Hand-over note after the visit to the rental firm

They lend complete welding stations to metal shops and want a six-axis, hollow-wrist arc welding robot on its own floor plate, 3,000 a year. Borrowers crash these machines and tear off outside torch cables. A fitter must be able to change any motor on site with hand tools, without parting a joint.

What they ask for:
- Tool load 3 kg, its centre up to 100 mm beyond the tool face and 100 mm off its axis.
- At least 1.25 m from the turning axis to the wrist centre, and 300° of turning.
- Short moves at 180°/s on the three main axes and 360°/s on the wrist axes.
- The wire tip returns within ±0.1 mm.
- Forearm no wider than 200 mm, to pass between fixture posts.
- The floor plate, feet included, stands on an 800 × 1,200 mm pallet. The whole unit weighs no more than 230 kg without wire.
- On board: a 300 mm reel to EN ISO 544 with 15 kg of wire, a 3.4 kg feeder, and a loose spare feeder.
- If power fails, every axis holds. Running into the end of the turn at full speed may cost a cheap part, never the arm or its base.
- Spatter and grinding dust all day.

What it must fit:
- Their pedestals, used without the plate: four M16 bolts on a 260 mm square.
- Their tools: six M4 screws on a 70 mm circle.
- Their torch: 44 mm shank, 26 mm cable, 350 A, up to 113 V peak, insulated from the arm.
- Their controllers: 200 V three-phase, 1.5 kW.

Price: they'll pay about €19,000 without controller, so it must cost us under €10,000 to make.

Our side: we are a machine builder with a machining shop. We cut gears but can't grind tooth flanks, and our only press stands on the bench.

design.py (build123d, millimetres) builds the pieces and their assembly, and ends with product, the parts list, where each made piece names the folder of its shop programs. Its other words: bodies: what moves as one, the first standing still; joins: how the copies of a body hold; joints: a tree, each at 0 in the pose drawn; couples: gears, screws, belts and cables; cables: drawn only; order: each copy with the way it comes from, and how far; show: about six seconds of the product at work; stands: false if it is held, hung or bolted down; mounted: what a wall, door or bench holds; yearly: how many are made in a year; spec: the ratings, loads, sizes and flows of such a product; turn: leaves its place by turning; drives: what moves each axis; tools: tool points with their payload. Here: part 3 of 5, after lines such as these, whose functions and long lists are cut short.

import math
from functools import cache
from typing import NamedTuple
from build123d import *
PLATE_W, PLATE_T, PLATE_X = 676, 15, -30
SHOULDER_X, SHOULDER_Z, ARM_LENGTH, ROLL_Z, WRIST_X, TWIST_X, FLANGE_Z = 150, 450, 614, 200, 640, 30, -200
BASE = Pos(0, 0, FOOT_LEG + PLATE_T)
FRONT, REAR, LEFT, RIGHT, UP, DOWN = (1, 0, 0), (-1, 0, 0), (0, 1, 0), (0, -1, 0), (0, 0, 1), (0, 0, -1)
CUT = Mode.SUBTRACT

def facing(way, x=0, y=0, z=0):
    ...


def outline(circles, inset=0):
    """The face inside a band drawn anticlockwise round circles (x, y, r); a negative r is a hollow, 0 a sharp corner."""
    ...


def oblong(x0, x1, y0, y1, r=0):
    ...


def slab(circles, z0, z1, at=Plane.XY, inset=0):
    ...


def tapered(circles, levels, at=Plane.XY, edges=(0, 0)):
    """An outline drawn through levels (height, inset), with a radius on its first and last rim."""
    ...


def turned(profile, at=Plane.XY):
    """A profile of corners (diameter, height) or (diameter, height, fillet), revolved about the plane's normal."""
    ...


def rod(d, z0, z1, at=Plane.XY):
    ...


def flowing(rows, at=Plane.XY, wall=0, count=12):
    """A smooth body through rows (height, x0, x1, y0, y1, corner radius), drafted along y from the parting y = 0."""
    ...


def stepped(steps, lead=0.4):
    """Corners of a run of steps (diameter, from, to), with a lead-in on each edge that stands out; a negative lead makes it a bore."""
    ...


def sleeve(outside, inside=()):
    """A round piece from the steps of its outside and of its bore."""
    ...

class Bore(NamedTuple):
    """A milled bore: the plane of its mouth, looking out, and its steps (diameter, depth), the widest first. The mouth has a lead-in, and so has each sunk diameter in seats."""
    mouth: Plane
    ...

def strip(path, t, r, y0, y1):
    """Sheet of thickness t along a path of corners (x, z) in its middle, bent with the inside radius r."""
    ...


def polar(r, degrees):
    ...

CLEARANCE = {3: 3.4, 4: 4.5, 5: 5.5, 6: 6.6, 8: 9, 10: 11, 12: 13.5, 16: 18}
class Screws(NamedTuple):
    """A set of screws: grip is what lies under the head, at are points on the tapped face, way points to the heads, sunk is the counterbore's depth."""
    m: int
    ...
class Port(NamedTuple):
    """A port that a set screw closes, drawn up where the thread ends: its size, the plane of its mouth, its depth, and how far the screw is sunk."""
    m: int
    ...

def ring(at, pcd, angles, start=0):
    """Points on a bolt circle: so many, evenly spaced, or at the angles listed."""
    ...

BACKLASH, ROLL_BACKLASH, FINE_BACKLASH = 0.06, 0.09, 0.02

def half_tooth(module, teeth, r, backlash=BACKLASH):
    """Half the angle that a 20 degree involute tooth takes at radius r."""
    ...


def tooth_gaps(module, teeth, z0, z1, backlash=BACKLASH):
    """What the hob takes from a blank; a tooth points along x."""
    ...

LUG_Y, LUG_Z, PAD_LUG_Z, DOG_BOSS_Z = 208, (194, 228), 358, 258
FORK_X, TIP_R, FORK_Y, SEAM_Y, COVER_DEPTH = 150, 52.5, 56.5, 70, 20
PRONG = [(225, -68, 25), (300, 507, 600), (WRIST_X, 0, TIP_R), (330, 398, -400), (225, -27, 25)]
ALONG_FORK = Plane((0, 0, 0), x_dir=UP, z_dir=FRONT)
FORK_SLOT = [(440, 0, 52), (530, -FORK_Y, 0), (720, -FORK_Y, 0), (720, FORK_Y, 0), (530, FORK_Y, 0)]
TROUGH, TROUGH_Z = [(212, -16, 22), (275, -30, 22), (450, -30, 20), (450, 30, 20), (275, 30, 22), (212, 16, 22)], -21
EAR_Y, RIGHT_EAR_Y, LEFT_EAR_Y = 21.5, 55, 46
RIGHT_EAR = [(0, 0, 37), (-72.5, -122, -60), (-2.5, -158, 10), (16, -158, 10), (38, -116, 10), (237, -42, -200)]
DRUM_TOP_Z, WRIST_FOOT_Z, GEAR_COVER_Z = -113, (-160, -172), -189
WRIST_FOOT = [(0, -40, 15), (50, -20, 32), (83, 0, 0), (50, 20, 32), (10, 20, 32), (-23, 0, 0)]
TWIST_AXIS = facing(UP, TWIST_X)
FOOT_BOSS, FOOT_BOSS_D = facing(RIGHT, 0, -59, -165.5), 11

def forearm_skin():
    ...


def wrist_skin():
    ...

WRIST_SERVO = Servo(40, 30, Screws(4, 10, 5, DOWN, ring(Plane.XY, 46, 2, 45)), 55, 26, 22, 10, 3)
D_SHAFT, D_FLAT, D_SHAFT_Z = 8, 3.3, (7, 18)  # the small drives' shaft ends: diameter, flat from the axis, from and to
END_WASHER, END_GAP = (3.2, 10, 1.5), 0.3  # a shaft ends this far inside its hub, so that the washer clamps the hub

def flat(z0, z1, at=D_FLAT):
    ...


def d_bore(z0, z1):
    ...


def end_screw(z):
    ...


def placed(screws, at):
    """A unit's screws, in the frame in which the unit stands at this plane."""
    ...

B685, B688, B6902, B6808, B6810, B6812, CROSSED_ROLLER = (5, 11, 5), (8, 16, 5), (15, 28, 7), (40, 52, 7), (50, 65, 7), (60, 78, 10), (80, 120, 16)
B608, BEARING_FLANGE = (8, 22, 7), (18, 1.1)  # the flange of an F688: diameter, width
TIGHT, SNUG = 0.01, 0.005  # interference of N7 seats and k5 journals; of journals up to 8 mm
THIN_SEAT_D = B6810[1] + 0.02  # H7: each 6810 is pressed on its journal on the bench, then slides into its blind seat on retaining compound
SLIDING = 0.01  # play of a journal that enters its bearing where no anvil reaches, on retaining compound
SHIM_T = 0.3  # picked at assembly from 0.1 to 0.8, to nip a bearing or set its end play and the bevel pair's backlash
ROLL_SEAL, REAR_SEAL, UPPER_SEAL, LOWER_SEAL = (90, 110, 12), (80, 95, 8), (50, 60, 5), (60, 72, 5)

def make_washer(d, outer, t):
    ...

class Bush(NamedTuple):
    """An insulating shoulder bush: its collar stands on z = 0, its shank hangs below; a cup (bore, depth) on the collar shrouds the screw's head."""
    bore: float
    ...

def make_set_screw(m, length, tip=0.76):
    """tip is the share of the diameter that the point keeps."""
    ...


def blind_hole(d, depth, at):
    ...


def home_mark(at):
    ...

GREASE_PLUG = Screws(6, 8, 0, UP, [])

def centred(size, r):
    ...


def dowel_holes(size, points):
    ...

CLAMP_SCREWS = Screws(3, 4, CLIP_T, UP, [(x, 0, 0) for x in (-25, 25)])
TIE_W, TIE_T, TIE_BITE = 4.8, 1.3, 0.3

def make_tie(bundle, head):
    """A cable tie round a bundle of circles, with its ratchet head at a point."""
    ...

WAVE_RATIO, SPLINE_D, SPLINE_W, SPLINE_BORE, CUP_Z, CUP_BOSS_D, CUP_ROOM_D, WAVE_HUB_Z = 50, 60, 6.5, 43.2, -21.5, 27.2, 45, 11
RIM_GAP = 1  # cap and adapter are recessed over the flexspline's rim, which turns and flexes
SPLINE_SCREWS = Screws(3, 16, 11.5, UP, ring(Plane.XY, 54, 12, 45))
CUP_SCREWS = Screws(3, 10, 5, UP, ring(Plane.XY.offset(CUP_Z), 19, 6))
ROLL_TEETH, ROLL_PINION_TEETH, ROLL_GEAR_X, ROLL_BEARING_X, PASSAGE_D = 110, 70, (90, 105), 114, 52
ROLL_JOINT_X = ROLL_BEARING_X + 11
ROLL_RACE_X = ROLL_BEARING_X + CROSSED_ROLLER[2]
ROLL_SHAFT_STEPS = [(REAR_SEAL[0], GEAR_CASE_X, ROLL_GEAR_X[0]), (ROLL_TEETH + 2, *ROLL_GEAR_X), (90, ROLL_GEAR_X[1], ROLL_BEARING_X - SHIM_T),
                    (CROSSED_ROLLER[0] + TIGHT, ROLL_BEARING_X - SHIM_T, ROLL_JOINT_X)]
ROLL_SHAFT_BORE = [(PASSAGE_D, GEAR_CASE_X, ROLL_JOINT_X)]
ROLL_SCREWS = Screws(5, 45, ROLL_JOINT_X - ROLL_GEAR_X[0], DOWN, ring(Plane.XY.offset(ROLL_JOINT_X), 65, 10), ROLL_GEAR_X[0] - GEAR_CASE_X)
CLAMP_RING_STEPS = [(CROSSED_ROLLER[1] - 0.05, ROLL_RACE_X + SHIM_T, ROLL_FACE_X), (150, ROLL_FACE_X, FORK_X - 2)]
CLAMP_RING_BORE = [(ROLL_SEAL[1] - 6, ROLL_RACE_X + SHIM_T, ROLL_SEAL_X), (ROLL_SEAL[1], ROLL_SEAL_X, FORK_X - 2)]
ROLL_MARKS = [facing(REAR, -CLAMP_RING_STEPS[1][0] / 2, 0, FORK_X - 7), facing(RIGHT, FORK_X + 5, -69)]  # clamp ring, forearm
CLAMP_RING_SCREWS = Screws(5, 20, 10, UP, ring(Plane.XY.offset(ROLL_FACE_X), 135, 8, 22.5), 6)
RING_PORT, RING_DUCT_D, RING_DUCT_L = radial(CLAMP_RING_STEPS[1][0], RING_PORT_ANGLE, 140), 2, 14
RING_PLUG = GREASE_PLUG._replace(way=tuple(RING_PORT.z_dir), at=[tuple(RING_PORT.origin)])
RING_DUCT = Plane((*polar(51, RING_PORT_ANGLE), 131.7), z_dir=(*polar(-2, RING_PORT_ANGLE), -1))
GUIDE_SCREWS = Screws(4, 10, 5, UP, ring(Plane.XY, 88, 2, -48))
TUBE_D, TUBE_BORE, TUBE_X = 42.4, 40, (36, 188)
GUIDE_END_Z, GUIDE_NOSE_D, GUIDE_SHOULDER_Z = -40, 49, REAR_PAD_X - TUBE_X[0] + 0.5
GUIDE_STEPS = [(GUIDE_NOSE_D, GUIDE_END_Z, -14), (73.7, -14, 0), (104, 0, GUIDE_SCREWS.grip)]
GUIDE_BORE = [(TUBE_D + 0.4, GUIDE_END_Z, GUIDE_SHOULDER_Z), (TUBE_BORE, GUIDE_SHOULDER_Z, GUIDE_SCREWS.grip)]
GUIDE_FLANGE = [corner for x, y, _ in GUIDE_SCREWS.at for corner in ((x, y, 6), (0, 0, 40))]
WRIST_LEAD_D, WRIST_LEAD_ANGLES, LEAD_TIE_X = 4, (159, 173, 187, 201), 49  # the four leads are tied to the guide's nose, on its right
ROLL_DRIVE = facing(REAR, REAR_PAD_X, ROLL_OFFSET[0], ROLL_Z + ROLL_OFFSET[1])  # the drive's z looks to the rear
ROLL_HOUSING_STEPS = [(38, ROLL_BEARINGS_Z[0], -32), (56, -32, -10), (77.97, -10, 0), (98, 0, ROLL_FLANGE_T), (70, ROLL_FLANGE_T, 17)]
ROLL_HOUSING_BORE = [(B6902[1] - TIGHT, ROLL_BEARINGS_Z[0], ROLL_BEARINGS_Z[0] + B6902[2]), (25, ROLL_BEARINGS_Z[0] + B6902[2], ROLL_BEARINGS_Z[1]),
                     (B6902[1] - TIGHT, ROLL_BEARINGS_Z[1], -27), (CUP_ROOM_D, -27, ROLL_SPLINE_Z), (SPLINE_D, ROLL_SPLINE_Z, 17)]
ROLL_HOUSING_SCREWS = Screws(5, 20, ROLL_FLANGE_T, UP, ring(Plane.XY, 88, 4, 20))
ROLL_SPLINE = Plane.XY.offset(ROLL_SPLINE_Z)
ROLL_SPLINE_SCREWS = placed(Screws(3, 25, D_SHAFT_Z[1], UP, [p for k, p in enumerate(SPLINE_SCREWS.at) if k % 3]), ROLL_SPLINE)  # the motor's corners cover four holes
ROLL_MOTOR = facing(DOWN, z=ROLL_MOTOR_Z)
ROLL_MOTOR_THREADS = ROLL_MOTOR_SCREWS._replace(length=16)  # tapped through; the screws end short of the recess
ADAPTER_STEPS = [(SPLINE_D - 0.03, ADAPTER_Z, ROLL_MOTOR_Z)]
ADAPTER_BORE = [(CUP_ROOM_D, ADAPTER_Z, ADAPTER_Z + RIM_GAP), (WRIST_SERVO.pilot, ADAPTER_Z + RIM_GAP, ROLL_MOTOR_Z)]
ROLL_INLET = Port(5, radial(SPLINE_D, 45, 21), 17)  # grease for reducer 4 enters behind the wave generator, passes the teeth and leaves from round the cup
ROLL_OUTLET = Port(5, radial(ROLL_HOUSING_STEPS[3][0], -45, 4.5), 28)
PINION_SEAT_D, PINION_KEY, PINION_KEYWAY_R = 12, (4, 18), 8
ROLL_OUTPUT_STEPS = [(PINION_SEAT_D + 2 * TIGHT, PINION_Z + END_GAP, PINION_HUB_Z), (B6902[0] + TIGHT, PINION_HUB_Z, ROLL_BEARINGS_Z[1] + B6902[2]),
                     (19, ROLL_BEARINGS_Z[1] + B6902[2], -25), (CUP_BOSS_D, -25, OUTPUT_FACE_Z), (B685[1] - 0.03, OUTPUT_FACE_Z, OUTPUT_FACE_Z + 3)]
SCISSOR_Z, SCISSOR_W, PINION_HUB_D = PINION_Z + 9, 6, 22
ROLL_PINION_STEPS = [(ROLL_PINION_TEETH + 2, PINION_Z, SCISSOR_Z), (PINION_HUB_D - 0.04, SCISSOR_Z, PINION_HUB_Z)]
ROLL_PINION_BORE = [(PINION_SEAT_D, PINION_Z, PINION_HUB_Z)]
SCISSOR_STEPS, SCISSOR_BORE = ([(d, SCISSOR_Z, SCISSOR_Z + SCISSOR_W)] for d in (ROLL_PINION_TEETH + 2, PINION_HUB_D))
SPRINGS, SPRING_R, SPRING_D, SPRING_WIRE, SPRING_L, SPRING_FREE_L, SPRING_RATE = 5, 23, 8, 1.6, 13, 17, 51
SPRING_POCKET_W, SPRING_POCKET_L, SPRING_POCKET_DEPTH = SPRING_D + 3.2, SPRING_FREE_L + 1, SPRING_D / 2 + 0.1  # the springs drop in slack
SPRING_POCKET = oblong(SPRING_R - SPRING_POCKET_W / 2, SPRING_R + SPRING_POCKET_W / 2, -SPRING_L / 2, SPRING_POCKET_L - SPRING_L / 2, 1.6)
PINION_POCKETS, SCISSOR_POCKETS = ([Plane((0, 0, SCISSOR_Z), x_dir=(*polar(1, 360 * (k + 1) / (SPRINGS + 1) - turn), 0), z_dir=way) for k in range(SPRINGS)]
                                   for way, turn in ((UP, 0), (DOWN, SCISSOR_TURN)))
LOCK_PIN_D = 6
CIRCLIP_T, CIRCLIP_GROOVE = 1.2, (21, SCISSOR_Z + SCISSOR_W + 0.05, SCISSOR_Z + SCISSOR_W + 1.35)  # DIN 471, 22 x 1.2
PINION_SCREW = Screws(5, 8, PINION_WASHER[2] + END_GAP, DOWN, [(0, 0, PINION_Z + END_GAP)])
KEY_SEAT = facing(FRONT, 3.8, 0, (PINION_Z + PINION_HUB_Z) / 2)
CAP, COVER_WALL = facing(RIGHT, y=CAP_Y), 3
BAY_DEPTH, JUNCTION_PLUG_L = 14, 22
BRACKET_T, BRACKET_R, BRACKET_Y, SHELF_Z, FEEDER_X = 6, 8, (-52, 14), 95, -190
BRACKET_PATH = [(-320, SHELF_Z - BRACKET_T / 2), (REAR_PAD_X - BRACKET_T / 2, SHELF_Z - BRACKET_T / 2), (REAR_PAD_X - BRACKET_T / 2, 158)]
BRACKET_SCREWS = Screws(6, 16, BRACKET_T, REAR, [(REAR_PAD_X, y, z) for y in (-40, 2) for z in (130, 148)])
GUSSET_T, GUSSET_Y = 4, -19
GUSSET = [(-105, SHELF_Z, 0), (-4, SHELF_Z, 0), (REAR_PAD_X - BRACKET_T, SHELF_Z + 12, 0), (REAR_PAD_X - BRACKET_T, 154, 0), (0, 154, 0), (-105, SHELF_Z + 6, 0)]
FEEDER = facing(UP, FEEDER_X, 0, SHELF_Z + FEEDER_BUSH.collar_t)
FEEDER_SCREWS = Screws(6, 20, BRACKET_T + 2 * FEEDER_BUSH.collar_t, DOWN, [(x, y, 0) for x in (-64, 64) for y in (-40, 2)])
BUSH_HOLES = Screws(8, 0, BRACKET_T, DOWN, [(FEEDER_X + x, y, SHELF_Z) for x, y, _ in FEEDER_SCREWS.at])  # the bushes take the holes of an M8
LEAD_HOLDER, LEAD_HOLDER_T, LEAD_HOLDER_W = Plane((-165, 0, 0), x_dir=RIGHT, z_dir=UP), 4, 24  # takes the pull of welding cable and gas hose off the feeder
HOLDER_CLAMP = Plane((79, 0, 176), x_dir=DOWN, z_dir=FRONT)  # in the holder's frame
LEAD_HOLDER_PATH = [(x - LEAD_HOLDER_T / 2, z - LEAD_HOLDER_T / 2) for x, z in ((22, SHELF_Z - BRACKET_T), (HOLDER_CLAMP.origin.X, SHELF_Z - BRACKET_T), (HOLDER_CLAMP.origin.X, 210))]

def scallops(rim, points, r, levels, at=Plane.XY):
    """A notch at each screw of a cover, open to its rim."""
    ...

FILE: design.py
def make_junction_plug(shape):
    with BuildPart() as plug:
        add(slab(centred((21, 25), 3), 0, JUNCTION_PLUG_L))
        add(slab(shape, 0.5 - BAY_DEPTH, 0))
        chamfer(plug.faces().sort_by(Axis.Z)[0].edges(), 0.6)
    return plug.part


def make_roll_shaft():
    with BuildPart() as shaft:
        add(sleeve(ROLL_SHAFT_STEPS, ROLL_SHAFT_BORE))
        add([tooth_gaps(1, ROLL_TEETH, *ROLL_GEAR_X, ROLL_BACKLASH), *ROLL_SCREWS.cleared()], mode=CUT)
    return shaft.part


def make_clamp_ring():
    with BuildPart() as clamp:
        add(sleeve(CLAMP_RING_STEPS, CLAMP_RING_BORE))
        add([*CLAMP_RING_SCREWS.cleared(), *RING_PLUG.tapped(), blind_hole(RING_DUCT_D, RING_DUCT_L, RING_DUCT), home_mark(ROLL_MARKS[0])], mode=CUT)
    return clamp.part


def make_cable_guide():
    with BuildPart() as guide:
        add(sleeve(GUIDE_STEPS, GUIDE_BORE))
        add(slab(GUIDE_FLANGE, GUIDE_END_Z, GUIDE_SCREWS.grip), mode=Mode.INTERSECT)
        add(GUIDE_SCREWS.cleared(), mode=CUT)
    return guide.part


def make_conduit_tube():
    return make_washer(TUBE_BORE, TUBE_D, TUBE_X[1] - TUBE_X[0])


def make_lead_tie():
    leads = [(*polar((GUIDE_NOSE_D + WRIST_LEAD_D) / 2, a), WRIST_LEAD_D / 2 - TIE_BITE) for a in WRIST_LEAD_ANGLES]
    return make_tie([(0, 0, GUIDE_NOSE_D / 2), *leads], (0, -GUIDE_NOSE_D / 2 - 3.5))


def make_roll_housing():
    with BuildPart() as housing:
        add(sleeve(ROLL_HOUSING_STEPS, ROLL_HOUSING_BORE))
        add([*ROLL_HOUSING_SCREWS.cleared(), *ROLL_SPLINE_SCREWS.tapped(), ROLL_OUTLET.solid()], mode=CUT)
    return housing.part


def make_motor_adapter():
    with BuildPart() as adapter:
        add(sleeve(ADAPTER_STEPS, ADAPTER_BORE))
        add([*ROLL_SPLINE_SCREWS.cleared(), *ROLL_MOTOR_THREADS.tapped(), ROLL_INLET.solid()], mode=CUT)
    return adapter.part


def make_pinion_key():
    with BuildPart() as key:
        with BuildSketch():
            SlotOverall(PINION_KEY[1], PINION_KEY[0], rotation=90)
        extrude(amount=PINION_KEY[0])
    return key.part


def make_roll_output_shaft():
    with BuildPart() as shaft:
        add(sleeve(ROLL_OUTPUT_STEPS))
        add([*placed(CUP_SCREWS, ROLL_SPLINE).tapped(), *PINION_SCREW.tapped(), KEY_SEAT * make_pinion_key()], mode=CUT)
    return shaft.part


def spring_pockets(planes):
    return [slab(SPRING_POCKET, -SPRING_POCKET_DEPTH, 0, plane) for plane in planes]


def make_roll_pinion():
    with BuildPart() as pinion:
        add(sleeve(ROLL_PINION_STEPS, ROLL_PINION_BORE))
        add(tooth_gaps(1, ROLL_PINION_TEETH, *ROLL_PINION_STEPS[0][1:], ROLL_BACKLASH), mode=CUT)
        add(slab(oblong(0, PINION_KEYWAY_R, -PINION_KEY[0] / 2, PINION_KEY[0] / 2), *ROLL_PINION_BORE[0][1:]), mode=CUT)  # keyway DIN 6885
        add([*spring_pockets(PINION_POCKETS), rod(PINION_HUB_D, *CIRCLIP_GROOVE[1:]) - rod(*CIRCLIP_GROOVE)], mode=CUT)
        with Locations((SPRING_R, 0, SCISSOR_Z)):
            Hole(LOCK_PIN_D / 2)
    return pinion.part


def make_scissor_gear():
    with BuildPart() as gear:
        add(sleeve(SCISSOR_STEPS, SCISSOR_BORE))
        add([tooth_gaps(1, ROLL_PINION_TEETH, *SCISSOR_STEPS[0][1:], ROLL_BACKLASH), *spring_pockets(SCISSOR_POCKETS)], mode=CUT)
        with Locations((SPRING_R, 0, SCISSOR_Z)):
            Hole(LOCK_PIN_D / 2)
    return gear.part


def make_scissor_spring():
    return make_washer(SPRING_D - 2 * SPRING_WIRE, SPRING_D, SPRING_L)


def make_circlip():
    r = CIRCLIP_GROOVE[0] / 2
    with BuildPart() as clip:
        with BuildSketch():
            with Locations((-0.6, 0)):
                Circle(r + 2.2)
            with Locations((r + 2, 0)):
                RectangleRounded(4.4, 10, 1.5)
                Rectangle(8, 1.5, mode=CUT)
                with GridLocations(1, 5.6, 1, 2):
                    Circle(1, mode=CUT)
            Circle(r, mode=CUT)
        extrude(amount=CIRCLIP_T)
    return clip.part


def make_feeder_bracket():
    with BuildPart() as bracket:
        add(strip(BRACKET_PATH, BRACKET_T, BRACKET_R, *BRACKET_Y))
        add([*BRACKET_SCREWS.cleared(), *BUSH_HOLES.cleared()], mode=CUT)
    return bracket.part


def make_lead_holder():
    with BuildPart() as holder:
        add(strip(LEAD_HOLDER_PATH, LEAD_HOLDER_T, LEAD_HOLDER_T, -LEAD_HOLDER_W / 2, LEAD_HOLDER_W / 2))
        add([rod(CLAMP_SCREWS.m, -LEAD_HOLDER_T, 0, plane) for plane in placed(CLAMP_SCREWS, HOLDER_CLAMP).planes()], mode=CUT)
    return holder.part


def make_bracket_gusset():
    with BuildPart() as gusset:
        add(slab(GUSSET, 0, GUSSET_T))
    return gusset.part


# ---------------------------------------------------------------- forearm and its belt drives
class Belt(NamedTuple):
    """A 3 mm pitch belt from a motor below the roll axis to the bend axis; side is 1 for the left prong and -1 for the right."""
    small: int
    large: int
    teeth: int
    side: int

    @property
    def radii(self):
        return [n * BELT_PITCH / math.tau for n in (self.small, self.large)]

    @property
    def span(self):
        (r1, r2), span = self.radii, self.teeth * BELT_PITCH / 2
        for _ in range(20):
            a = math.asin((r2 - r1) / span)
            span = (self.teeth * BELT_PITCH - r1 * (math.pi - 2 * a) - r2 * (math.pi + 2 * a)) / (2 * math.cos(a))
        return span

    @property
    def motor(self):
        x = WRIST_X - math.sqrt(self.span ** 2 - WRIST_MOTOR_Z ** 2)
        return Plane((x, self.side * POCKET_Y, WRIST_MOTOR_Z), x_dir=(-self.side, 0, 0), z_dir=(0, self.side, 0))

    @property
    def plane(self):
        start = self.motor.offset(BELT_Y - POCKET_Y).origin
        return Plane(start, x_dir=(WRIST_X - start.X, 0, -start.Z), z_dir=(0, self.side, 0))


BELT_PITCH, BELT_W, BELT_LAND, BELT_Y, POCKET_Y, WRIST_MOTOR_Z = 3, 6, 0.38, 76, 63, -56
BEND_BELT, TWIST_BELT = Belt(20, 28, 279, 1), Belt(16, 80, 255, -1)
BELTS = (BEND_BELT, TWIST_BELT)
SHAFT_END_Y, PULLEY_HUB_Y = POCKET_Y + D_SHAFT_Z[1], 67.5
BEND_AXIS, BEVEL_AXIS = facing(LEFT, WRIST_X), facing(RIGHT, WRIST_X)
COVER_POINTS = [(300, -7), (402, -0.5), (495, 18.5), (590, 38), (687.5, 0), (594, -54), (495, -67.3), (398, -80), (298, -88), (205, -48)]
COVER_SCREWS = {side: Screws(4, 12, 5, (0, side, 0), [(x, side * SEAM_Y, z) for x, z in COVER_POINTS]) for side in (1, -1)}
COVER_BEVEL, RIM_W = 7, 5
TUNNEL = (56, 48)
MOTOR_ROOM, MOTOR_ROOM_Y = [(229, -78, 8), (315, -78, 8), (392, -70, 8), (392, -37, 8), (229, -37, 8)], 48
COLLAR_ROWS = [(160, -56, 56, 56, 53), (180, -56, 50, 55, 48), (192, -70, 44, 55, 40), (214, -78, 34, 49, 28)]  # as FORK_ROWS
MOTOR_PLATE = [(-38, 0, 9), (-22, -17, 6), (22, -17, 6), (42, 0, 9), (2, 33, 11)]
MOTOR_PLATE_T, BELT_TAKE_UP, BELT_FITTING = 5, 3, 3.5  # motor 5 slides so much further forward, to let its belt over the pulley's flange
MOTOR_PLATE_SCREWS = Screws(4, 12, MOTOR_PLATE_T, UP, [(-38, 0, 0), (38, 0, 0), (0, 34, 0)])
LEAD_WAY, LEAD_WAY_D, LEAD_WALL = facing(FRONT, 221, -17, -52), 26, 7  # the wrist's leads come from the collar's hollow into the motors' room, gripped by a grommet
WRIST_LEADS = tuple((s, WRIST_LEAD_D) for s in (-7.5, -2.5, 2.5, 7.5))
# Motors 5 and 6 are plugged through two windows in the trough's floor; a flush hatch closes them, and the torch cable lies on it.
HATCH, HATCH_T = [(234, -31, 9), (275, -36, 9), (352, -36, 9), (352, 36, 9), (275, 36, 9), (234, 31, 9)], 2
HATCH_SEAT, HATCH_PLAY = facing(UP, z=TROUGH_Z - HATCH_T), 0.4
HATCH_SCREWS, BUTTON_HEAD = Screws(4, 8, HATCH_T, UP, [(240, 28, 0), (294, -36, 0), (294, 36, 0), (350, -28, 0)]), (7.6, 2.2)
PLUG_WINDOW, PLUG_WINDOWS = oblong(-28, 18, -21, 21, 11), [facing(UP, belt.motor.origin.X, -belt.side * 16, TROUGH_Z) for belt in BELTS]
WRIST_PLUGS = [[Plane(motor.from_local_coords(p), x_dir=tail, z_dir=motor.y_dir) for p in WRIST_SERVO.plugs()]
               for motor, tail in ((Plane(ROLL_DRIVE.location * ROLL_MOTOR.location), LEFT), *((belt.motor, REAR) for belt in BELTS))]  # in casing and forearm
SLEEVE_STEPS, SLEEVE_BORE = [(ROLL_SEAL[0], ROLL_RACE_X, FORK_X)], [(82, ROLL_RACE_X, FORK_X)]  # the roll seal's track; it also clamps the bearing's inner ring
SPIGOT, SLEEVE_SEAT = (CROSSED_ROLLER[0] - 0.02, ROLL_JOINT_X, FORK_X + 1), (SLEEVE_BORE[0][0] + 0.06, ROLL_RACE_X + 1, FORK_X + 1)
TUBE_BOSS_X = 177
PASSAGE = Bore(facing(REAR, ROLL_JOINT_X), [(PASSAGE_D, TUBE_BOSS_X + 1 - ROLL_JOINT_X), (TUBE_D + 0.2, TUBE_X[1] - ROLL_JOINT_X), (TUBE_BORE, 80)], seats=(TUBE_D + 0.2,))
BEND_SPLINE = Plane.XY.offset(51.5)
LEFT_BEARING_Y, RIGHT_BEARING_Y = 38, 48
BEND_HOUSING_STEPS = [(B6810[0] + TIGHT, LEFT_BEARING_Y, 45), (54, 45, 47), (67.97, 47, POCKET_Y), (82, POCKET_Y, 67)]
BEND_HOUSING_BORE = [(CUP_ROOM_D, LEFT_BEARING_Y, BEND_SPLINE.origin.Z), (SPLINE_D, BEND_SPLINE.origin.Z, 67)]
BEND_HOUSING_SCREWS = Screws(3, 10, 4, UP, ring(Plane.XY.offset(POCKET_Y), 75, 8, 22.5))
BEND_SPLINE_SCREWS = placed(SPLINE_SCREWS, BEND_SPLINE)
OUTER_BEARING_Y = PULLEY_HUB_Y - B688[2]
BEND_CAP_Y = BEND_SPLINE.origin.Z + SPLINE_W
BEND_CAP_STEPS = [(SPLINE_D - 0.03, BEND_CAP_Y, 63), (47.5, 63, 64), (32, 64, 69)]  # raised over the recess, for the grease port's thread
BEND_CAP_BORE = [(CUP_ROOM_D, BEND_CAP_Y, BEND_CAP_Y + RIM_GAP), (22, BEND_CAP_Y + RIM_GAP, 62), (B688[1] - TIGHT, 62, PULLEY_HUB_Y), (14, PULLEY_HUB_Y, 69)]
BEND_INLET = Port(5, facing(UP, 0, 20, BEND_CAP_STEPS[1][2]), 5, -1.7)  # grease for reducer 5, under the left cover; it leaves by the wrist's left ear
EAR_FLOOR_Y = BEND_SPLINE.origin.Z + CUP_Z
BEND_SHAFT_STEPS = [(B685[0] - SLIDING, EAR_FLOOR_Y + 0.5, EAR_FLOOR_Y + B685[2]), (7, EAR_FLOOR_Y + B685[2], 40), (11, 40, BEND_SPLINE.origin.Z),
                    (D_SHAFT, BEND_SPLINE.origin.Z, SHAFT_END_Y - END_GAP)]
BEVEL_BEARINGS_Y = (56, 67)  # the outer one lies inside the dished pulley, near the belt
BEVEL_SPACER, TWIST_HUB_Y = (8.1, 12, BEVEL_BEARINGS_Y[1] - BEVEL_BEARINGS_Y[0] - B608[2]), BEVEL_BEARINGS_Y[1] + B608[2]  # the spacer stands between the inner rings
TRUNNION_STEPS = [(B6808[0] - SLIDING, RIGHT_BEARING_Y, RIGHT_EAR_Y + SHIM_T), (43.97, RIGHT_EAR_Y + SHIM_T, POCKET_Y), (62, POCKET_Y, PULLEY_HUB_Y), (29, PULLEY_HUB_Y, TWIST_HUB_Y)]
TRUNNION_BORE = [(34, RIGHT_BEARING_Y, 55), (B608[1] - TIGHT, 55, BEVEL_BEARINGS_Y[0] + B608[2]), (19, BEVEL_BEARINGS_Y[0] + B608[2], BEVEL_BEARINGS_Y[1]),
                 (B608[1] - TIGHT, BEVEL_BEARINGS_Y[1], TWIST_HUB_Y)]
TRUNNION_SCREWS = Screws(3, 10, PULLEY_HUB_Y - POCKET_Y, UP, ring(Plane.XY.offset(POCKET_Y), 53, 6))
PRONG_BORES = {1: Bore(BEND_AXIS.offset(POCKET_Y), [(68, 16)]), -1: Bore(BEVEL_AXIS.offset(POCKET_Y), [(44, 8)])}
BEND_MARKS = [facing(UP, WRIST_X, -FORK_Y - 3.5, TIP_R), facing(UP, 0, 11 - RIGHT_EAR_Y, RIGHT_EAR[0][2])]  # forearm, wrist


@cache
def belt_pocket():
    """The floor of each prong's belt room, in x and z: inside the rim, round the bosses of the cover's screws."""
    with BuildSketch() as floor:
        add(outline(PRONG, RIM_W))
        with Locations(COVER_POINTS):
            Circle(RIM_W, mode=CUT)
        fillet([v for v in floor.vertices() if any(abs(math.dist((v.X, v.Y), p) - RIM_W) < 1e-3 for p in COVER_POINTS)], 6.5)
    return floor.face()


def motor_tunnels():
    return [slab(centred(TUNNEL, 5), -2 * POCKET_Y - 1, 1, belt.motor) for belt in BELTS]


@cache
def motor_room():
    """The cored hollow round motors 5 and 6, between the side walls that carry their plates."""
    with BuildPart() as room:
        add(tapered(MOTOR_ROOM, [(-MOTOR_ROOM_Y, 0), (MOTOR_ROOM_Y, 0)], Plane.XZ, (4, 4)))
        add(slab(FORK_SLOT, -120, 90, inset=-7), mode=CUT)
    return room.solid()


@cache
def collar_room():
    """The cored hollow of the collar, from the passage to under the trough."""
    with BuildPart() as room:
        add(flowing([(x, z0, z1, -w, w, r) for x, z0, z1, w, r in COLLAR_ROWS], ALONG_FORK, count=6))
        add(slab(TROUGH, TROUGH_Z - 7, 90, inset=-7), mode=CUT)
        add(turned([(0, TUBE_BOSS_X), (50, TUBE_BOSS_X), (55, TUBE_X[1]), (0, TUBE_X[1])], ALONG_FORK), mode=CUT)  # boss round the conduit tube
    return room.solid()


def lead_ways():
    return [rod(LEAD_WAY_D, -LEAD_WALL - 2, 2, LEAD_WAY), *(slab(PLUG_WINDOW, -10, 5, window) for window in PLUG_WINDOWS)]

def make_forearm():
    with BuildPart() as forearm:
        add(forearm_skin())
        add([ALONG_FORK * sleeve([SPIGOT]), rod(*SLEEVE_SEAT, ALONG_FORK)])
        add([collar_room(), motor_room(), PASSAGE.solid(), *placed(ROLL_SCREWS, facing(FRONT)).tapped(), *motor_tunnels()], mode=CUT)
        add(lead_ways(), mode=CUT)
        add([slab(HATCH, 0, 12, HATCH_SEAT, -HATCH_PLAY), *placed(HATCH_SCREWS, HATCH_SEAT).tapped()], mode=CUT)
        for belt in BELTS:
            extrude(Plane.XZ.offset(-belt.side * POCKET_Y) * belt_pocket(), SEAM_Y - POCKET_Y, dir=(0, belt.side, 0), mode=CUT)
            add([PRONG_BORES[belt.side].solid(), *COVER_SCREWS[belt.side].tapped(), *placed(MOTOR_PLATE_SCREWS, belt.motor).tapped()], mode=CUT)
        add([*placed(BEND_HOUSING_SCREWS, BEND_AXIS).tapped(), *placed(TRUNNION_SCREWS, BEVEL_AXIS).tapped()], mode=CUT)
        add([home_mark(ROLL_MARKS[1]), home_mark(BEND_MARKS[0])], mode=CUT)
    return forearm.part


def make_hatch():
    with BuildPart() as hatch:
        add(slab(HATCH, 0, HATCH_T))
        add(HATCH_SCREWS.cleared(), mode=CUT)
    return hatch.part


@cache
def make_hatch_screw():
    m, length, (d, h) = HATCH_SCREWS.m, HATCH_SCREWS.length, BUTTON_HEAD
    with BuildPart() as screw:
        add(turned([(0, -length), (0.8 * m, -length), (m, 0.1 * m - length), (m, 0), (d, 0), (d, h, 0.85 * h), (0, h)]))
        with BuildSketch(Plane.XY.offset(h)):
            RegularPolygon(1.25, 6, major_radius=False)
        extrude(amount=-1.5, mode=CUT)
    return screw.part


def make_seal_sleeve():
    with BuildPart() as track:
        add(sleeve(SLEEVE_STEPS, SLEEVE_BORE))
    return track.part


def cover_notches(r, low):
    return scallops(PRONG, COVER_POINTS, r, [(SEAM_Y + low, 0), (SEAM_Y + COVER_DEPTH + 1, -1)], Plane.XZ)


@cache
def cover_skin():
    return tapered(PRONG, [(SEAM_Y, 0), (SEAM_Y + 7, 0.4), (SEAM_Y + COVER_DEPTH, COVER_BEVEL)], Plane.XZ, (0, 6)) - cover_notches(4.2, COVER_SCREWS[-1].grip)


@cache
def cover_room():
    levels = [(SEAM_Y, COVER_WALL), (SEAM_Y + 6, COVER_WALL + 0.4), (SEAM_Y + COVER_DEPTH - COVER_WALL, COVER_WALL + COVER_BEVEL - 1.2)]
    return tapered(PRONG, levels, Plane.XZ, (0, 3)) - cover_notches(6.8, -1)


def make_right_cover():
    with BuildPart() as cover:
        add(cover_skin())
        add([cover_room(), *COVER_SCREWS[-1].cleared()], mode=CUT)
    return cover.part


def make_left_cover():
    with BuildPart() as cover:
        add(make_right_cover().mirror(Plane.XZ))
    return cover.part


@cache
def make_motor_plate():
    with BuildPart() as plate:
        with BuildSketch():
            add(outline(MOTOR_PLATE))
            Circle(WRIST_SERVO.pilot / 2 + 0.15, mode=CUT)
            with Locations(MOTOR_PLATE_SCREWS.at), Locations((BELT_FITTING / 2, 0)):
                SlotCenterToCenter(BELT_TAKE_UP + BELT_FITTING, CLEARANCE[MOTOR_PLATE_SCREWS.m], mode=CUT)
        extrude(amount=MOTOR_PLATE_T)
        add(WRIST_SERVO.screws.tapped(), mode=CUT)
    return plate.part


def belt_point(belt, s, h):
    """The point s along the belt, clockwise from the top of the small pulley, and h outside its pitch line."""
    (r1, r2), span = belt.radii, belt.span
    a = math.asin((r1 - r2) / span)
    run, wrap = span * math.cos(a), r2 * (math.pi - 2 * a)
    if s < run:
        return (r1 + h) * math.sin(a) + s * math.cos(a), (r1 + h) * math.cos(a) - s * math.sin(a)
    if s < run + wrap:
        t = math.pi / 2 - a - (s - run) / r2
        return span + (r2 + h) * math.cos(t), (r2 + h) * math.sin(t)
    s -= run + wrap
    if s < run:
        return span + (r2 + h) * math.sin(a) - s * math.cos(a), -(r2 + h) * math.cos(a) - s * math.sin(a)
    t = a - math.pi / 2 - (s - run) / r1
    return (r1 + h) * math.cos(t), (r1 + h) * math.sin(t)


def make_belt(belt):
    tooth = [(0.6, 0), (1.05, 1.1), (1.95, 1.1), (2.4, 0)]
    inside = [belt_point(belt, k * BELT_PITCH + u, -BELT_LAND - depth) for k in range(belt.teeth) for u, depth in tooth]
    back = outline([(0, 0, belt.radii[0] + 0.8), (belt.span, 0, belt.radii[1] + 0.8)]).outer_wire()
    with BuildPart() as loop:
        extrude(Pos(0, 0, -BELT_W / 2) * Face(back, [Wire.make_polygon(inside)]), BELT_W, dir=UP)
    return loop.part


def make_pulley(belt, teeth, hub_y, place):
    """A pulley with a flatted bore, its z counted from the forearm's middle plane; place, in the forearm, sets its grooves to the belt's teeth."""
    d, low, high = teeth * BELT_PITCH / math.pi - 2 * BELT_LAND, BELT_Y - BELT_W / 2 - 0.5, BELT_Y + BELT_W / 2 + 0.5
    meshing = belt.teeth - 3.5 if teeth == belt.small else int(belt.span / BELT_PITCH) + 4.5
    mark = Plane(place).to_local_coords(belt.plane.from_local_coords(belt_point(belt, meshing * BELT_PITCH, 0)))
    with BuildPart() as pulley:
        with BuildSketch(Plane.XY.offset(low)):
            Circle(d / 2)
            with PolarLocations(d / 2, teeth, math.degrees(math.atan2(mark.Y, mark.X))):
                Polygon((0.3, 1.15), (-1.25, 0.55), (-1.25, -0.55), (0.3, -1.15), align=None, mode=CUT)
        extrude(amount=high - low)
        add(rod(10.4, hub_y, SHAFT_END_Y))
        if d < 40:
            add([rod(d + 4, low - 1, low), rod(d + 4, high, high + 1)])
        else:
            add([rod(12, low, high, Plane(p)) for p in ring(Plane.XY, 52, 6)], mode=CUT)
            add(rod(TRUNNION_STEPS[-1][0] + 2, low, hub_y + 1) - rod(10.4, hub_y, hub_y + 1), mode=CUT)
        add(d_bore(hub_y, SHAFT_END_Y), mode=CUT)
    return pulley.part


def make_bend_housing():
    with BuildPart() as housing:
        add(sleeve(BEND_HOUSING_STEPS, BEND_HOUSING_BORE))
        add([*BEND_HOUSING_SCREWS.cleared(), *BEND_SPLINE_SCREWS.tapped()], mode=CUT)
    return housing.part


def make_bend_cap():
    with BuildPart() as cap:
        add(sleeve(BEND_CAP_STEPS, BEND_CAP_BORE))
        add([*BEND_SPLINE_SCREWS.cleared(), BEND_INLET.solid()], mode=CUT)
    return cap.part


def make_bend_input_shaft():
    with BuildPart() as shaft:
        add(sleeve(BEND_SHAFT_STEPS))
        add([flat(*BEND_SHAFT_STEPS[-1][1:]), *end_screw(SHAFT_END_Y).tapped()], mode=CUT)
    return shaft.part


def make_trunnion():
    with BuildPart() as trunnion:
        add(sleeve(TRUNNION_STEPS, TRUNNION_BORE))
        add(TRUNNION_SCREWS.cleared(), mode=CUT)
    return trunnion.part


# ---------------------------------------------------------------- wrist
TWIST_TEETH, TWIST_PINION_TEETH, BEVEL_MODULE, BEVEL_TEETH, BEVEL_FACE, WRIST_PASSAGE_D = 83, 17, 0.8, (16, 32), 4.5, 42
SHAFT_Y = -math.sqrt(((TWIST_TEETH + TWIST_PINION_TEETH) / 2) ** 2 - TWIST_X ** 2)
MESH_ANGLE = math.degrees(math.atan2(-SHAFT_Y, TWIST_X))
SOLE_Z = WRIST_FOOT_Z[1]
UPPER_BEARING_Z, SHAFT_BEARING_Z, WHEEL_HUB_Z, WHEEL_SCREW_Z, WHEEL_FLAT = -128, -35, -20, -15, 2.5
LEFT_EAR_BORE = Bore(facing(LEFT, y=LEFT_EAR_Y), [(THIN_SEAT_D, LEFT_EAR_Y - LEFT_BEARING_Y), (61, 14.5), (CUP_BOSS_D, LEFT_EAR_Y - EAR_FLOOR_Y), (9.5, 17)],
                     seats=(CUP_BOSS_D,))
RIGHT_EAR_BORE = Bore(facing(RIGHT, y=-RIGHT_EAR_Y), [(B6808[1] - TIGHT, B6808[2]), (49, 29.5)])
OUTPUT_BORE = Bore(facing(DOWN, TWIST_X, 0, SOLE_Z), [(88, 15), (67, 42), (THIN_SEAT_D, UPPER_BEARING_Z + B6810[2] - SOLE_Z), (UPPER_SEAL[1], 56.5), (52, 61)],
                   seats=(THIN_SEAT_D, UPPER_SEAL[1]))
SHAFT_SEAT = facing(DOWN, 0, SHAFT_Y, SHAFT_BEARING_Z + BEARING_FLANGE[1])  # the shoulder on which the upper bearing's flange stops
SEAT_DEPTH, SEAT_LEAD = SHAFT_SEAT.origin.Z - SOLE_Z, 0.3
SHAFT_BORE = Bore(facing(DOWN, 0, SHAFT_Y, SOLE_Z), [(21, 15), (BEARING_FLANGE[0] + 0.5, SEAT_DEPTH), (B688[1] - TIGHT, SEAT_DEPTH + 4.5), (15.5, SEAT_DEPTH + 5.1), (14, 152)], 0)
SPUR_PORTS = [Port(6, facing(RIGHT, -6, -RIGHT_EAR_Y, -62), 16, 0), Port(6, facing(LEFT, TWIST_X, 49, -142), 18)]  # grease in down the pinion shaft, and out across the drum
BEVEL_PORTS = [Port(6, facing(way, 38 * way[0], -34), 16) for way in (REAR, FRONT)]  # in and out, across the room of the bevel pair
FOOT_PLUG, FOOT_WALL = GREASE_PLUG._replace(way=RIGHT, at=[tuple(FOOT_BOSS.origin)]), 9.5  # on to the spur pinion's teeth
BEND_OUTLET = Port(5, facing(UP, 0, 33.8, 40), 11, 1)
WRIST_PORTS = [*SPUR_PORTS, *BEVEL_PORTS, BEND_OUTLET]
GEAR_COVER_SCREWS = Screws(4, 20, 12, DOWN, ring(TWIST_AXIS.offset(SOLE_Z), 99, (45, 135, 212, 315)), 5)
COVER_DOWEL, COVER_DOWELS = (4, 10), ring(TWIST_AXIS.offset(SOLE_Z), 102, (32, 302))
GEAR_COVER_BORES = [Bore(TWIST_AXIS.offset(SOLE_Z), [(B6812[1] - TIGHT, B6812[2]), (LOWER_SEAL[1], SOLE_Z - GEAR_COVER_Z)]),
                    Bore(facing(UP, 0, SHAFT_Y, SOLE_Z), [(B688[1] - TIGHT, B688[2]), (14, B688[2] + 1)])]
LOWER_SEAL_MOUTH = Bore(facing(DOWN, TWIST_X, 0, GEAR_COVER_Z), [(LOWER_SEAL[1], LOWER_SEAL[2])])
PINION_SHAFT_STEPS = [(B688[0] + SNUG, SOLE_Z - B688[2], SOLE_Z + SHIM_T), (10.4, SOLE_Z + SHIM_T, -170), (TWIST_PINION_TEETH + 2, -170, -159),
                      (10.4, -159, SHAFT_BEARING_Z - SHIM_T), (B688[0] + SNUG, SHAFT_BEARING_Z - SHIM_T, WHEEL_HUB_Z), (5.98, WHEEL_HUB_Z, -8)]
OUTPUT_END_Z = FLANGE_Z + 8
OUTPUT_STEPS = [(B6812[0] + TIGHT, OUTPUT_END_Z, SOLE_Z), (65, SOLE_Z, -169), (TWIST_TEETH + 2, -169, -160), (54, -160, UPPER_BEARING_Z - SHIM_T),
                (B6810[0] + TIGHT, UPPER_BEARING_Z - SHIM_T, -114)]
OUTPUT_PASSAGE = [(WRIST_PASSAGE_D, OUTPUT_END_Z, -114)]
FLANGE_D, PILOT_D, PILOT_H = 80, 60, 2  # the tool is centred in an H7 recess and clocked by a pin
FLANGE_STEPS = [(FLANGE_D, FLANGE_Z, -190)]
FLANGE_BORE = [(PILOT_D, FLANGE_Z, FLANGE_Z + PILOT_H), (WRIST_PASSAGE_D, FLANGE_Z + PILOT_H, OUTPUT_END_Z), (B6812[0] + 0.03, OUTPUT_END_Z, -190)]
FLANGE_SCREWS = Screws(3, 8, 2.8, DOWN, ring(Plane.XY.offset(OUTPUT_END_Z), 51, 8, 22.5), 3.2)
FLANGE_DOWEL, FLANGE_DOWELS = (3, 6), ring(Plane.XY.offset(OUTPUT_END_Z), 51, 1)  # a diamond pin: it only clocks the flange, which its pilot centres
MOUNT_Z, MOUNT_PILOT_D = FLANGE_Z - 4, 50
TOOL_PIN = (4, 14)  # ceramic; it passes the insulator and is shut in between blind holes in mount and flange
PIN_HOLE_DEPTH = (TOOL_PIN[1] + MOUNT_Z - FLANGE_Z) / 2 + 1
MOUNT_PIN_HOLES, TOOL_PINS, FLANGE_PIN_HOLES = (ring(Plane.XY.offset(z), 70, 1, 30) for z in (MOUNT_Z, (MOUNT_Z + FLANGE_Z) / 2, FLANGE_Z))
INSULATOR_STEPS = [(FLANGE_D, MOUNT_Z, FLANGE_Z), (PILOT_D - 0.03, FLANGE_Z, FLANGE_Z + PILOT_H - 0.2)]
INSULATOR_BORE = [(MOUNT_PILOT_D, MOUNT_Z, MOUNT_Z + PILOT_H), (WRIST_PASSAGE_D, MOUNT_Z + PILOT_H, INSULATOR_STEPS[1][2])]
TORCH_D, TORCH_TOP_Z = 44, -212
MOUNT_STEPS = [(60, -244, TORCH_TOP_Z), (FLANGE_D, TORCH_TOP_Z, MOUNT_Z), (MOUNT_PILOT_D - 0.03, MOUNT_Z, MOUNT_Z + PILOT_H - 0.2)]
MOUNT_BORE = [(TORCH_D + 0.04, -244, TORCH_TOP_Z), (38, TORCH_TOP_Z, MOUNT_STEPS[2][2])]
MOUNT_BUSH = Bush(4.1, 5.4, 11.5, 9.5, 2, (7.4, 8))  # reaches into the insulator and shrouds the head: 4 of creepage at each end
MOUNT_SCREWS = Screws(4, 20, FLANGE_Z - TORCH_TOP_Z + MOUNT_BUSH.collar_t, DOWN, ring(Plane.XY.offset(FLANGE_Z), 70, 6))
MOUNT_HOLES = Screws(5, 0, FLANGE_Z - TORCH_TOP_Z, DOWN, MOUNT_SCREWS.at)  # the bushes take the holes of an M5
TORCH_SCREWS, CONE_SCREW = [facing(FRONT, 30, 0, -230), facing(LEFT, 0, 30, -230)], (6, 10, 0.25)  # their cone points seat in the shank and clock the torch
NECK_D, NECK_Z, NECK_BEND, NECK_R = 22, (-336, -372), 28, 60
NOZZLE = Pos(-NECK_R, 0, NECK_Z[1]) * Rot(0, NECK_BEND, 0) * Pos(NECK_R, 0, -24)
NOZZLE_L = 76


def make_wrist_body():
    mouth = B688[1] + 2 * SEAT_LEAD
    with BuildPart() as body:
        add(wrist_skin())
        add([bore.solid() for bore in (LEFT_EAR_BORE, RIGHT_EAR_BORE, OUTPUT_BORE)], mode=CUT)
        add([SHAFT_BORE.solid(), *GEAR_COVER_SCREWS.tapped(), *dowel_holes(COVER_DOWEL, COVER_DOWELS)], mode=CUT)
        add(turned([(0, 0), (mouth, 0), (0, -0.3 * mouth)], SHAFT_SEAT), mode=CUT)  # lead-in
        add([*(port.solid() for port in WRIST_PORTS), rod(FOOT_PLUG.m, -FOOT_WALL, 0, FOOT_BOSS), home_mark(BEND_MARKS[1])], mode=CUT)
        add(placed(placed(CUP_SCREWS, BEND_SPLINE), facing(LEFT)).tapped(), mode=CUT)
    return body.part


def make_gear_cover():
    with BuildPart() as cover:
        add(slab(WRIST_FOOT, GEAR_COVER_Z, SOLE_Z))
        add([bore.solid() for bore in (*GEAR_COVER_BORES, LOWER_SEAL_MOUTH)], mode=CUT)
        add([*GEAR_COVER_SCREWS.cleared(), *dowel_holes(COVER_DOWEL, COVER_DOWELS), home_mark(TWIST_MARKS[0])], mode=CUT)
    return cover.part


def bevel_gear(teeth, mate, hub, turn):
    """A straight bevel gear with its apex at the origin and its hub, a run of corners, toward +z; a gap lies at the angle turn."""
    m, cone = BEVEL_MODULE, math.atan2(teeth, mate)
    reach, virtual = m * math.hypot(teeth, mate) / 2, teeth / math.cos(cone)
    toe = 1 - BEVEL_FACE / reach
    on = lambda h, f, y=0: Vector(reach * math.sin(cone) + h * math.cos(cone), y, reach * math.cos(cone) - h * math.sin(cone)) * f
    gap = lambda h: (m * virtual / 2 + h) * math.radians(180 / virtual - half_tooth(m, virtual, m * virtual / 2 + h, FINE_BACKLASH))
    heights = [-1.25 * m, -0.5 * m, 0, 0.5 * m, 1.1 * m]
    section = [(h, gap(h)) for h in heights] + [(h, -gap(h)) for h in heights[::-1]]
    cutter = Solid.make_loft([Wire.make_polygon([on(h, f, y) for h, y in section]) for f in (toe - 0.1, 1.1)], ruled=True)
    rim = [(2 * p.X, p.Z) for p in (on(-2 * m, toe), on(m, toe), on(m, 1), on(-2 * m, 1))]
    with BuildPart() as gear:
        add(turned([(0, rim[0][1]), *rim, *hub, (0, hub[-1][1])]))
        add([cutter.rotate(Axis.Z, turn + 360 * k / teeth) for k in range(teeth)], mode=CUT)
    return gear.solid()


def make_bevel_pinion():
    shoulder, journal = BEVEL_BEARINGS_Y[0] - SHIM_T, B608[0] + SNUG
    hub = [(d, y + SHAFT_Y) for d, y in ((10.4, shoulder), (journal, shoulder), (journal, SHAFT_END_Y - END_GAP))]
    with BuildPart() as pinion:
        add(Pos(0, 0, -SHAFT_Y) * bevel_gear(*BEVEL_TEETH, hub, 0))
        add([flat(TWIST_HUB_Y - 0.5, SHAFT_END_Y), *end_screw(SHAFT_END_Y).tapped()], mode=CUT)
    return pinion.part


def make_bevel_wheel():
    with BuildPart() as wheel:
        add(Rot(180, 0, 0) * bevel_gear(*BEVEL_TEETH[::-1], [(22, 9), (13, 10), (13, -WHEEL_HUB_Z)], 180 / BEVEL_TEETH[1]))
        add([rod(6, WHEEL_HUB_Z, 0) - flat(WHEEL_HUB_Z + 1.5, 0, WHEEL_FLAT + 0.01).rotate(Axis.Z, -90), rod(3, 0, 8, facing(RIGHT, z=WHEEL_SCREW_Z))], mode=CUT)
        add(turned([(0, WHEEL_HUB_Z), (6.6, WHEEL_HUB_Z), (4.6, WHEEL_HUB_Z + 1), (0, WHEEL_HUB_Z + 1)]), mode=CUT)  # lead-in
    return wheel.part


def make_pinion_shaft():
    with BuildPart() as shaft:
        add(sleeve(PINION_SHAFT_STEPS))
        add(tooth_gaps(1, TWIST_PINION_TEETH, *PINION_SHAFT_STEPS[2][1:], FINE_BACKLASH), mode=CUT)
        add(flat(WHEEL_HUB_Z + 1, 0, WHEEL_FLAT), mode=CUT)
    return shaft.part


# The shaft's flat looks to the right, at the bevel wheel's screw; the hollow output is turned so that their teeth mesh.
OUTPUT_TURN = (MESH_ANGLE + (MESH_ANGLE + 90) * TWIST_PINION_TEETH / TWIST_TEETH + 180 / TWIST_TEETH) % (360 / TWIST_TEETH) - 180 / TWIST_TEETH
TWIST_MARKS = [facing(LEFT, TWIST_X, 52, GEAR_COVER_Z + 5),
               Plane((*polar(FLANGE_D / 2, 90 - OUTPUT_TURN), FLANGE_Z + 5), z_dir=(*polar(1, 90 - OUTPUT_TURN), 0))]  # gear cover, flange


def make_hollow_output():
    with BuildPart() as output:
        add(sleeve(OUTPUT_STEPS, OUTPUT_PASSAGE))
        add([tooth_gaps(1, TWIST_TEETH, *OUTPUT_STEPS[2][1:], FINE_BACKLASH), *FLANGE_SCREWS.tapped(), *dowel_holes(FLANGE_DOWEL, FLANGE_DOWELS)], mode=CUT)
    return output.part


def make_tool_flange():
    with BuildPart() as flange:
        add(sleeve(FLANGE_STEPS, FLANGE_BORE))
        add([*FLANGE_SCREWS.cleared(), *(rod(MOUNT_SCREWS.m, *FLANGE_STEPS[0][1:], facing(UP, x, y)) for x, y, _ in MOUNT_SCREWS.at)], mode=CUT)
        add([*dowel_holes(FLANGE_DOWEL, FLANGE_DOWELS), *dowel_holes(TOOL_PIN, TOOL_PINS), home_mark(TWIST_MARKS[1])], mode=CUT)
    return flange.part


# ---------------------------------------------------------------- welding equipment
def make_insulator():
    with BuildPart() as disc:
        add(sleeve(INSULATOR_STEPS, INSULATOR_BORE))
        add([*MOUNT_HOLES.cleared(), *dowel_holes(TOOL_PIN, TOOL_PINS)], mode=CUT)
    return disc.part


def make_torch_mount():
    with BuildPart() as mount:
        add(sleeve(MOUNT_STEPS, MOUNT_BORE))
        add([*MOUNT_HOLES.cleared(), *dowel_holes(TOOL_PIN, TOOL_PINS), *(rod(CONE_SCREW[0], -10, 1, plane) for plane in TORCH_SCREWS)], mode=CUT)
    return mount.part


def make_torch_body():
    with BuildPart() as body:
        add(sleeve([(50, -312, -306), (54, -306, -299), (50, -299, -295), (54, -295, -288), (TORCH_D, -288, TORCH_TOP_Z)], [(6, -312, TORCH_TOP_Z)]))
        add([plane * make_set_screw(*CONE_SCREW) for plane in TORCH_SCREWS], mode=CUT)
    return body.part


def make_torch_nut():
    with BuildPart() as nut:
        with BuildSketch(Plane.XY.offset(NECK_Z[0])):
            RegularPolygon(21, 12)
            Circle(3, mode=CUT)
        extrude(amount=24)
    return nut.part


def make_torch_neck():
    knee = (NOZZLE * Pos(0, 0, 24)).position
    with BuildPart() as neck:
        with BuildLine() as path:
            Line((0, 0, NECK_Z[0]), (0, 0, NECK_Z[1]))
            TangentArc((0, 0, NECK_Z[1]), knee, tangent=DOWN)
            Line(knee, NOZZLE.position)
        with BuildSketch(Plane.XY.offset(NECK_Z[0])):
            Circle(NECK_D / 2)
            Circle(3, mode=CUT)
        sweep(path=path.wire())
    return neck.part


def make_torch_nozzle():
    with BuildPart() as nozzle:
        add(turned([(6, 0), (25, 0), (25, -50), (18, -NOZZLE_L), (15, -NOZZLE_L), (20, -50), (20, -30), (8, -30), (6, 2 - NOZZLE_L), (1.4, 2 - NOZZLE_L), (1.4, -24), (6, -20)]))
        add([rod(4, 0, 18, Plane((0, 0, -16), z_dir=(*polar(7, a), -15))) for a in (0, 120, 240)], mode=CUT)  # gas holes
    return nozzle.part


WIRE_Z = ROLL_Z - FEEDER.origin.Z
KNOBS, KNOB_STUD = [facing(UP, 52, -11, WIRE_Z + 16), facing(LEFT, -46, -6, WIRE_Z - 36)], Screws(6, 8, 0, UP, [(0, 0, 0)])
KNOB_STEMS = (36, 12)
FEED_ROLLS = [(x, z) for x in (-20, 20) for z in (WIRE_Z - 16, WIRE_Z + 16)]


def roll_axles():
    return [rod(10, 2, 14, facing(RIGHT, x, 0, z)) for x, z in FEED_ROLLS[::2]]


@cache
def make_feeder_frame():
    with BuildPart() as frame:
        add(slab(oblong(-76, 76, -54, 14, 4), 0, 8))
        add(slab([(-58, 8, 0), (58, 8, 0), (52, WIRE_Z + 6, 10), (-52, WIRE_Z + 6, 10)], 6, 16, Plane.XZ))
        add(turned([(0, 16), (132, 16), (132, 24), (122, 26), (120, 62, 14), (44, 66), (40, 72), (0, 72)], facing(RIGHT, z=76)))  # disc motor
        add([*FEEDER_SCREWS.tapped(), *roll_axles(), *(knob * rod(KNOB_STUD.m, -KNOB_STUD.length, 0) for knob in KNOBS)], mode=CUT)
    return frame.part


@cache
def make_feeder_rolls():
    with BuildPart() as rolls:
        add([slab([(0, 56, 18), (52, WIRE_Z, 10), (-52, WIRE_Z, 10)], 3, 6, Plane.XZ), *roll_axles()])
        add([turned([(0, -3), (30, -3), (30, 6), (12, 6), (12, 11), (0, 11)], facing(LEFT, x, 0, z)) for x, z in (*FEED_ROLLS, (0, 58))])
        add([turned(stepped([(18, 40, 66), (d, 66, end)]) + [(0, end), (0, 40)], facing(way, 0, 3.5, WIRE_Z)) for way, d, end in ((FRONT, 32, 104), (REAR, 14, 82))])
    return rolls.part


@cache
def make_feeder_knob(stem):
    with BuildPart() as knob:
        add(turned([(0, -KNOB_STUD.length), (KNOB_STUD.m, -KNOB_STUD.length), (KNOB_STUD.m, 0), (9, 0), (9, stem), (22, stem), (22, stem + 24, 3), (0, stem + 24)]))
    return knob.part


SPARE_FEEDER = BASE * Pos(240, -258, 0) * Rot(0, 0, 220)  # stands on the plate, unconnected
# A steel strap ties it down, over its disc motor and through two holes in the plate; loop and lock are drawn in the feeder's y and z
STRAP_T, STRAP_W, STRAP_LOCK = 0.7, 9, oblong(18, 30, 40, 56, 1)
STRAP_LOOP = [(-112, -PLATE_T, 0), (46, -PLATE_T, 0), (-2.5, 112.5, 0), (-16, 142, 0), (-24, 142, 0), (-49.4, 122.4, 14.5)]
SPOOL_X, SPOOL_Z, SPOOL_PLATE_T = -212, 445, 8
SPOOL_PLATE = facing(RIGHT, y=LUG_Y + SPOOL_PLATE_T)
SPOOL_OUTLINE = [(-24, 211, 16), (96, 211, 16), (-213, 495, 18), (-280, 535, -24), (-390, 562, 14), (-410, 526, 14), (-235, 425, 50)]
SPOOL_PLATE_SCREWS = Screws(10, 25, SPOOL_PLATE_T, LEFT, [(x, LUG_Y, sum(LUG_Z) / 2) for x in (-22, 16, 54, 92)])
SPOOL = Plane((SPOOL_X, LUG_Y + SPOOL_PLATE_T, SPOOL_Z), x_dir=(-5, 0, 1), z_dir=LEFT)  # x looks through the cover's window
WINDOW_W, WINDOW_Z, PIP_D, PIP = 40, 20, 7, facing(DOWN, 40)  # the wire's way out, and the pip that keeps it toward the outlet
PIP_HOLE = SPOOL_PLATE.to_local_coords(SPOOL.from_local_coords(PIP.origin))
SPOOL_COVER_D, SPOOL_COVER_H, REEL_D, REEL_W, REEL_BORE = 316, 62, 300, 103, 50.5  # reel D300, EN ISO 544, with the smallest bore that it allows
SPINDLE_L, SPINDLE_END_D = 2 * SPOOL_COVER_H, 24
SPINDLE_STEPS = [(SPINDLE_END_D - 0.3, 0, COVER_WALL), (REEL_BORE - 0.5, COVER_WALL, SPINDLE_L - COVER_WALL), (SPINDLE_END_D - 0.3, SPINDLE_L - COVER_WALL, SPINDLE_L - END_GAP)]
SPINDLE_BOLT = Screws(16, 40, SPOOL_PLATE_T, DOWN, [(0, 0, 0)])
SPOOL_WASHER = (10.5, 30, 2.5)
SPINDLE_SCREW = Screws(10, 20, SPOOL_WASHER[2] + END_GAP, UP, [(0, 0, SPINDLE_L - END_GAP)])
OUTLET_SCREWS = Screws(5, 20, SPOOL_PLATE_T, DOWN, [(x, 0, 0) for x in (-9, 9)])
OUTLET = facing(LEFT, -386, LUG_Y + SPOOL_PLATE_T, 526)
# The wire is live back to its plastic reel, so the brass outlet stands in an acetal block, 19 off the earthed bracket and 11 off its screws.
OUTLET_BLOCK = (30, 25, 40)
COUPLING = facing(RIGHT, 0, -OUTLET_BLOCK[1] / 2, 28)  # in the block's frame
COUPLING_STUD, COUPLING_L = Screws(12, OUTLET_BLOCK[1], 0, UP, [(0, 0, 0)]), 32
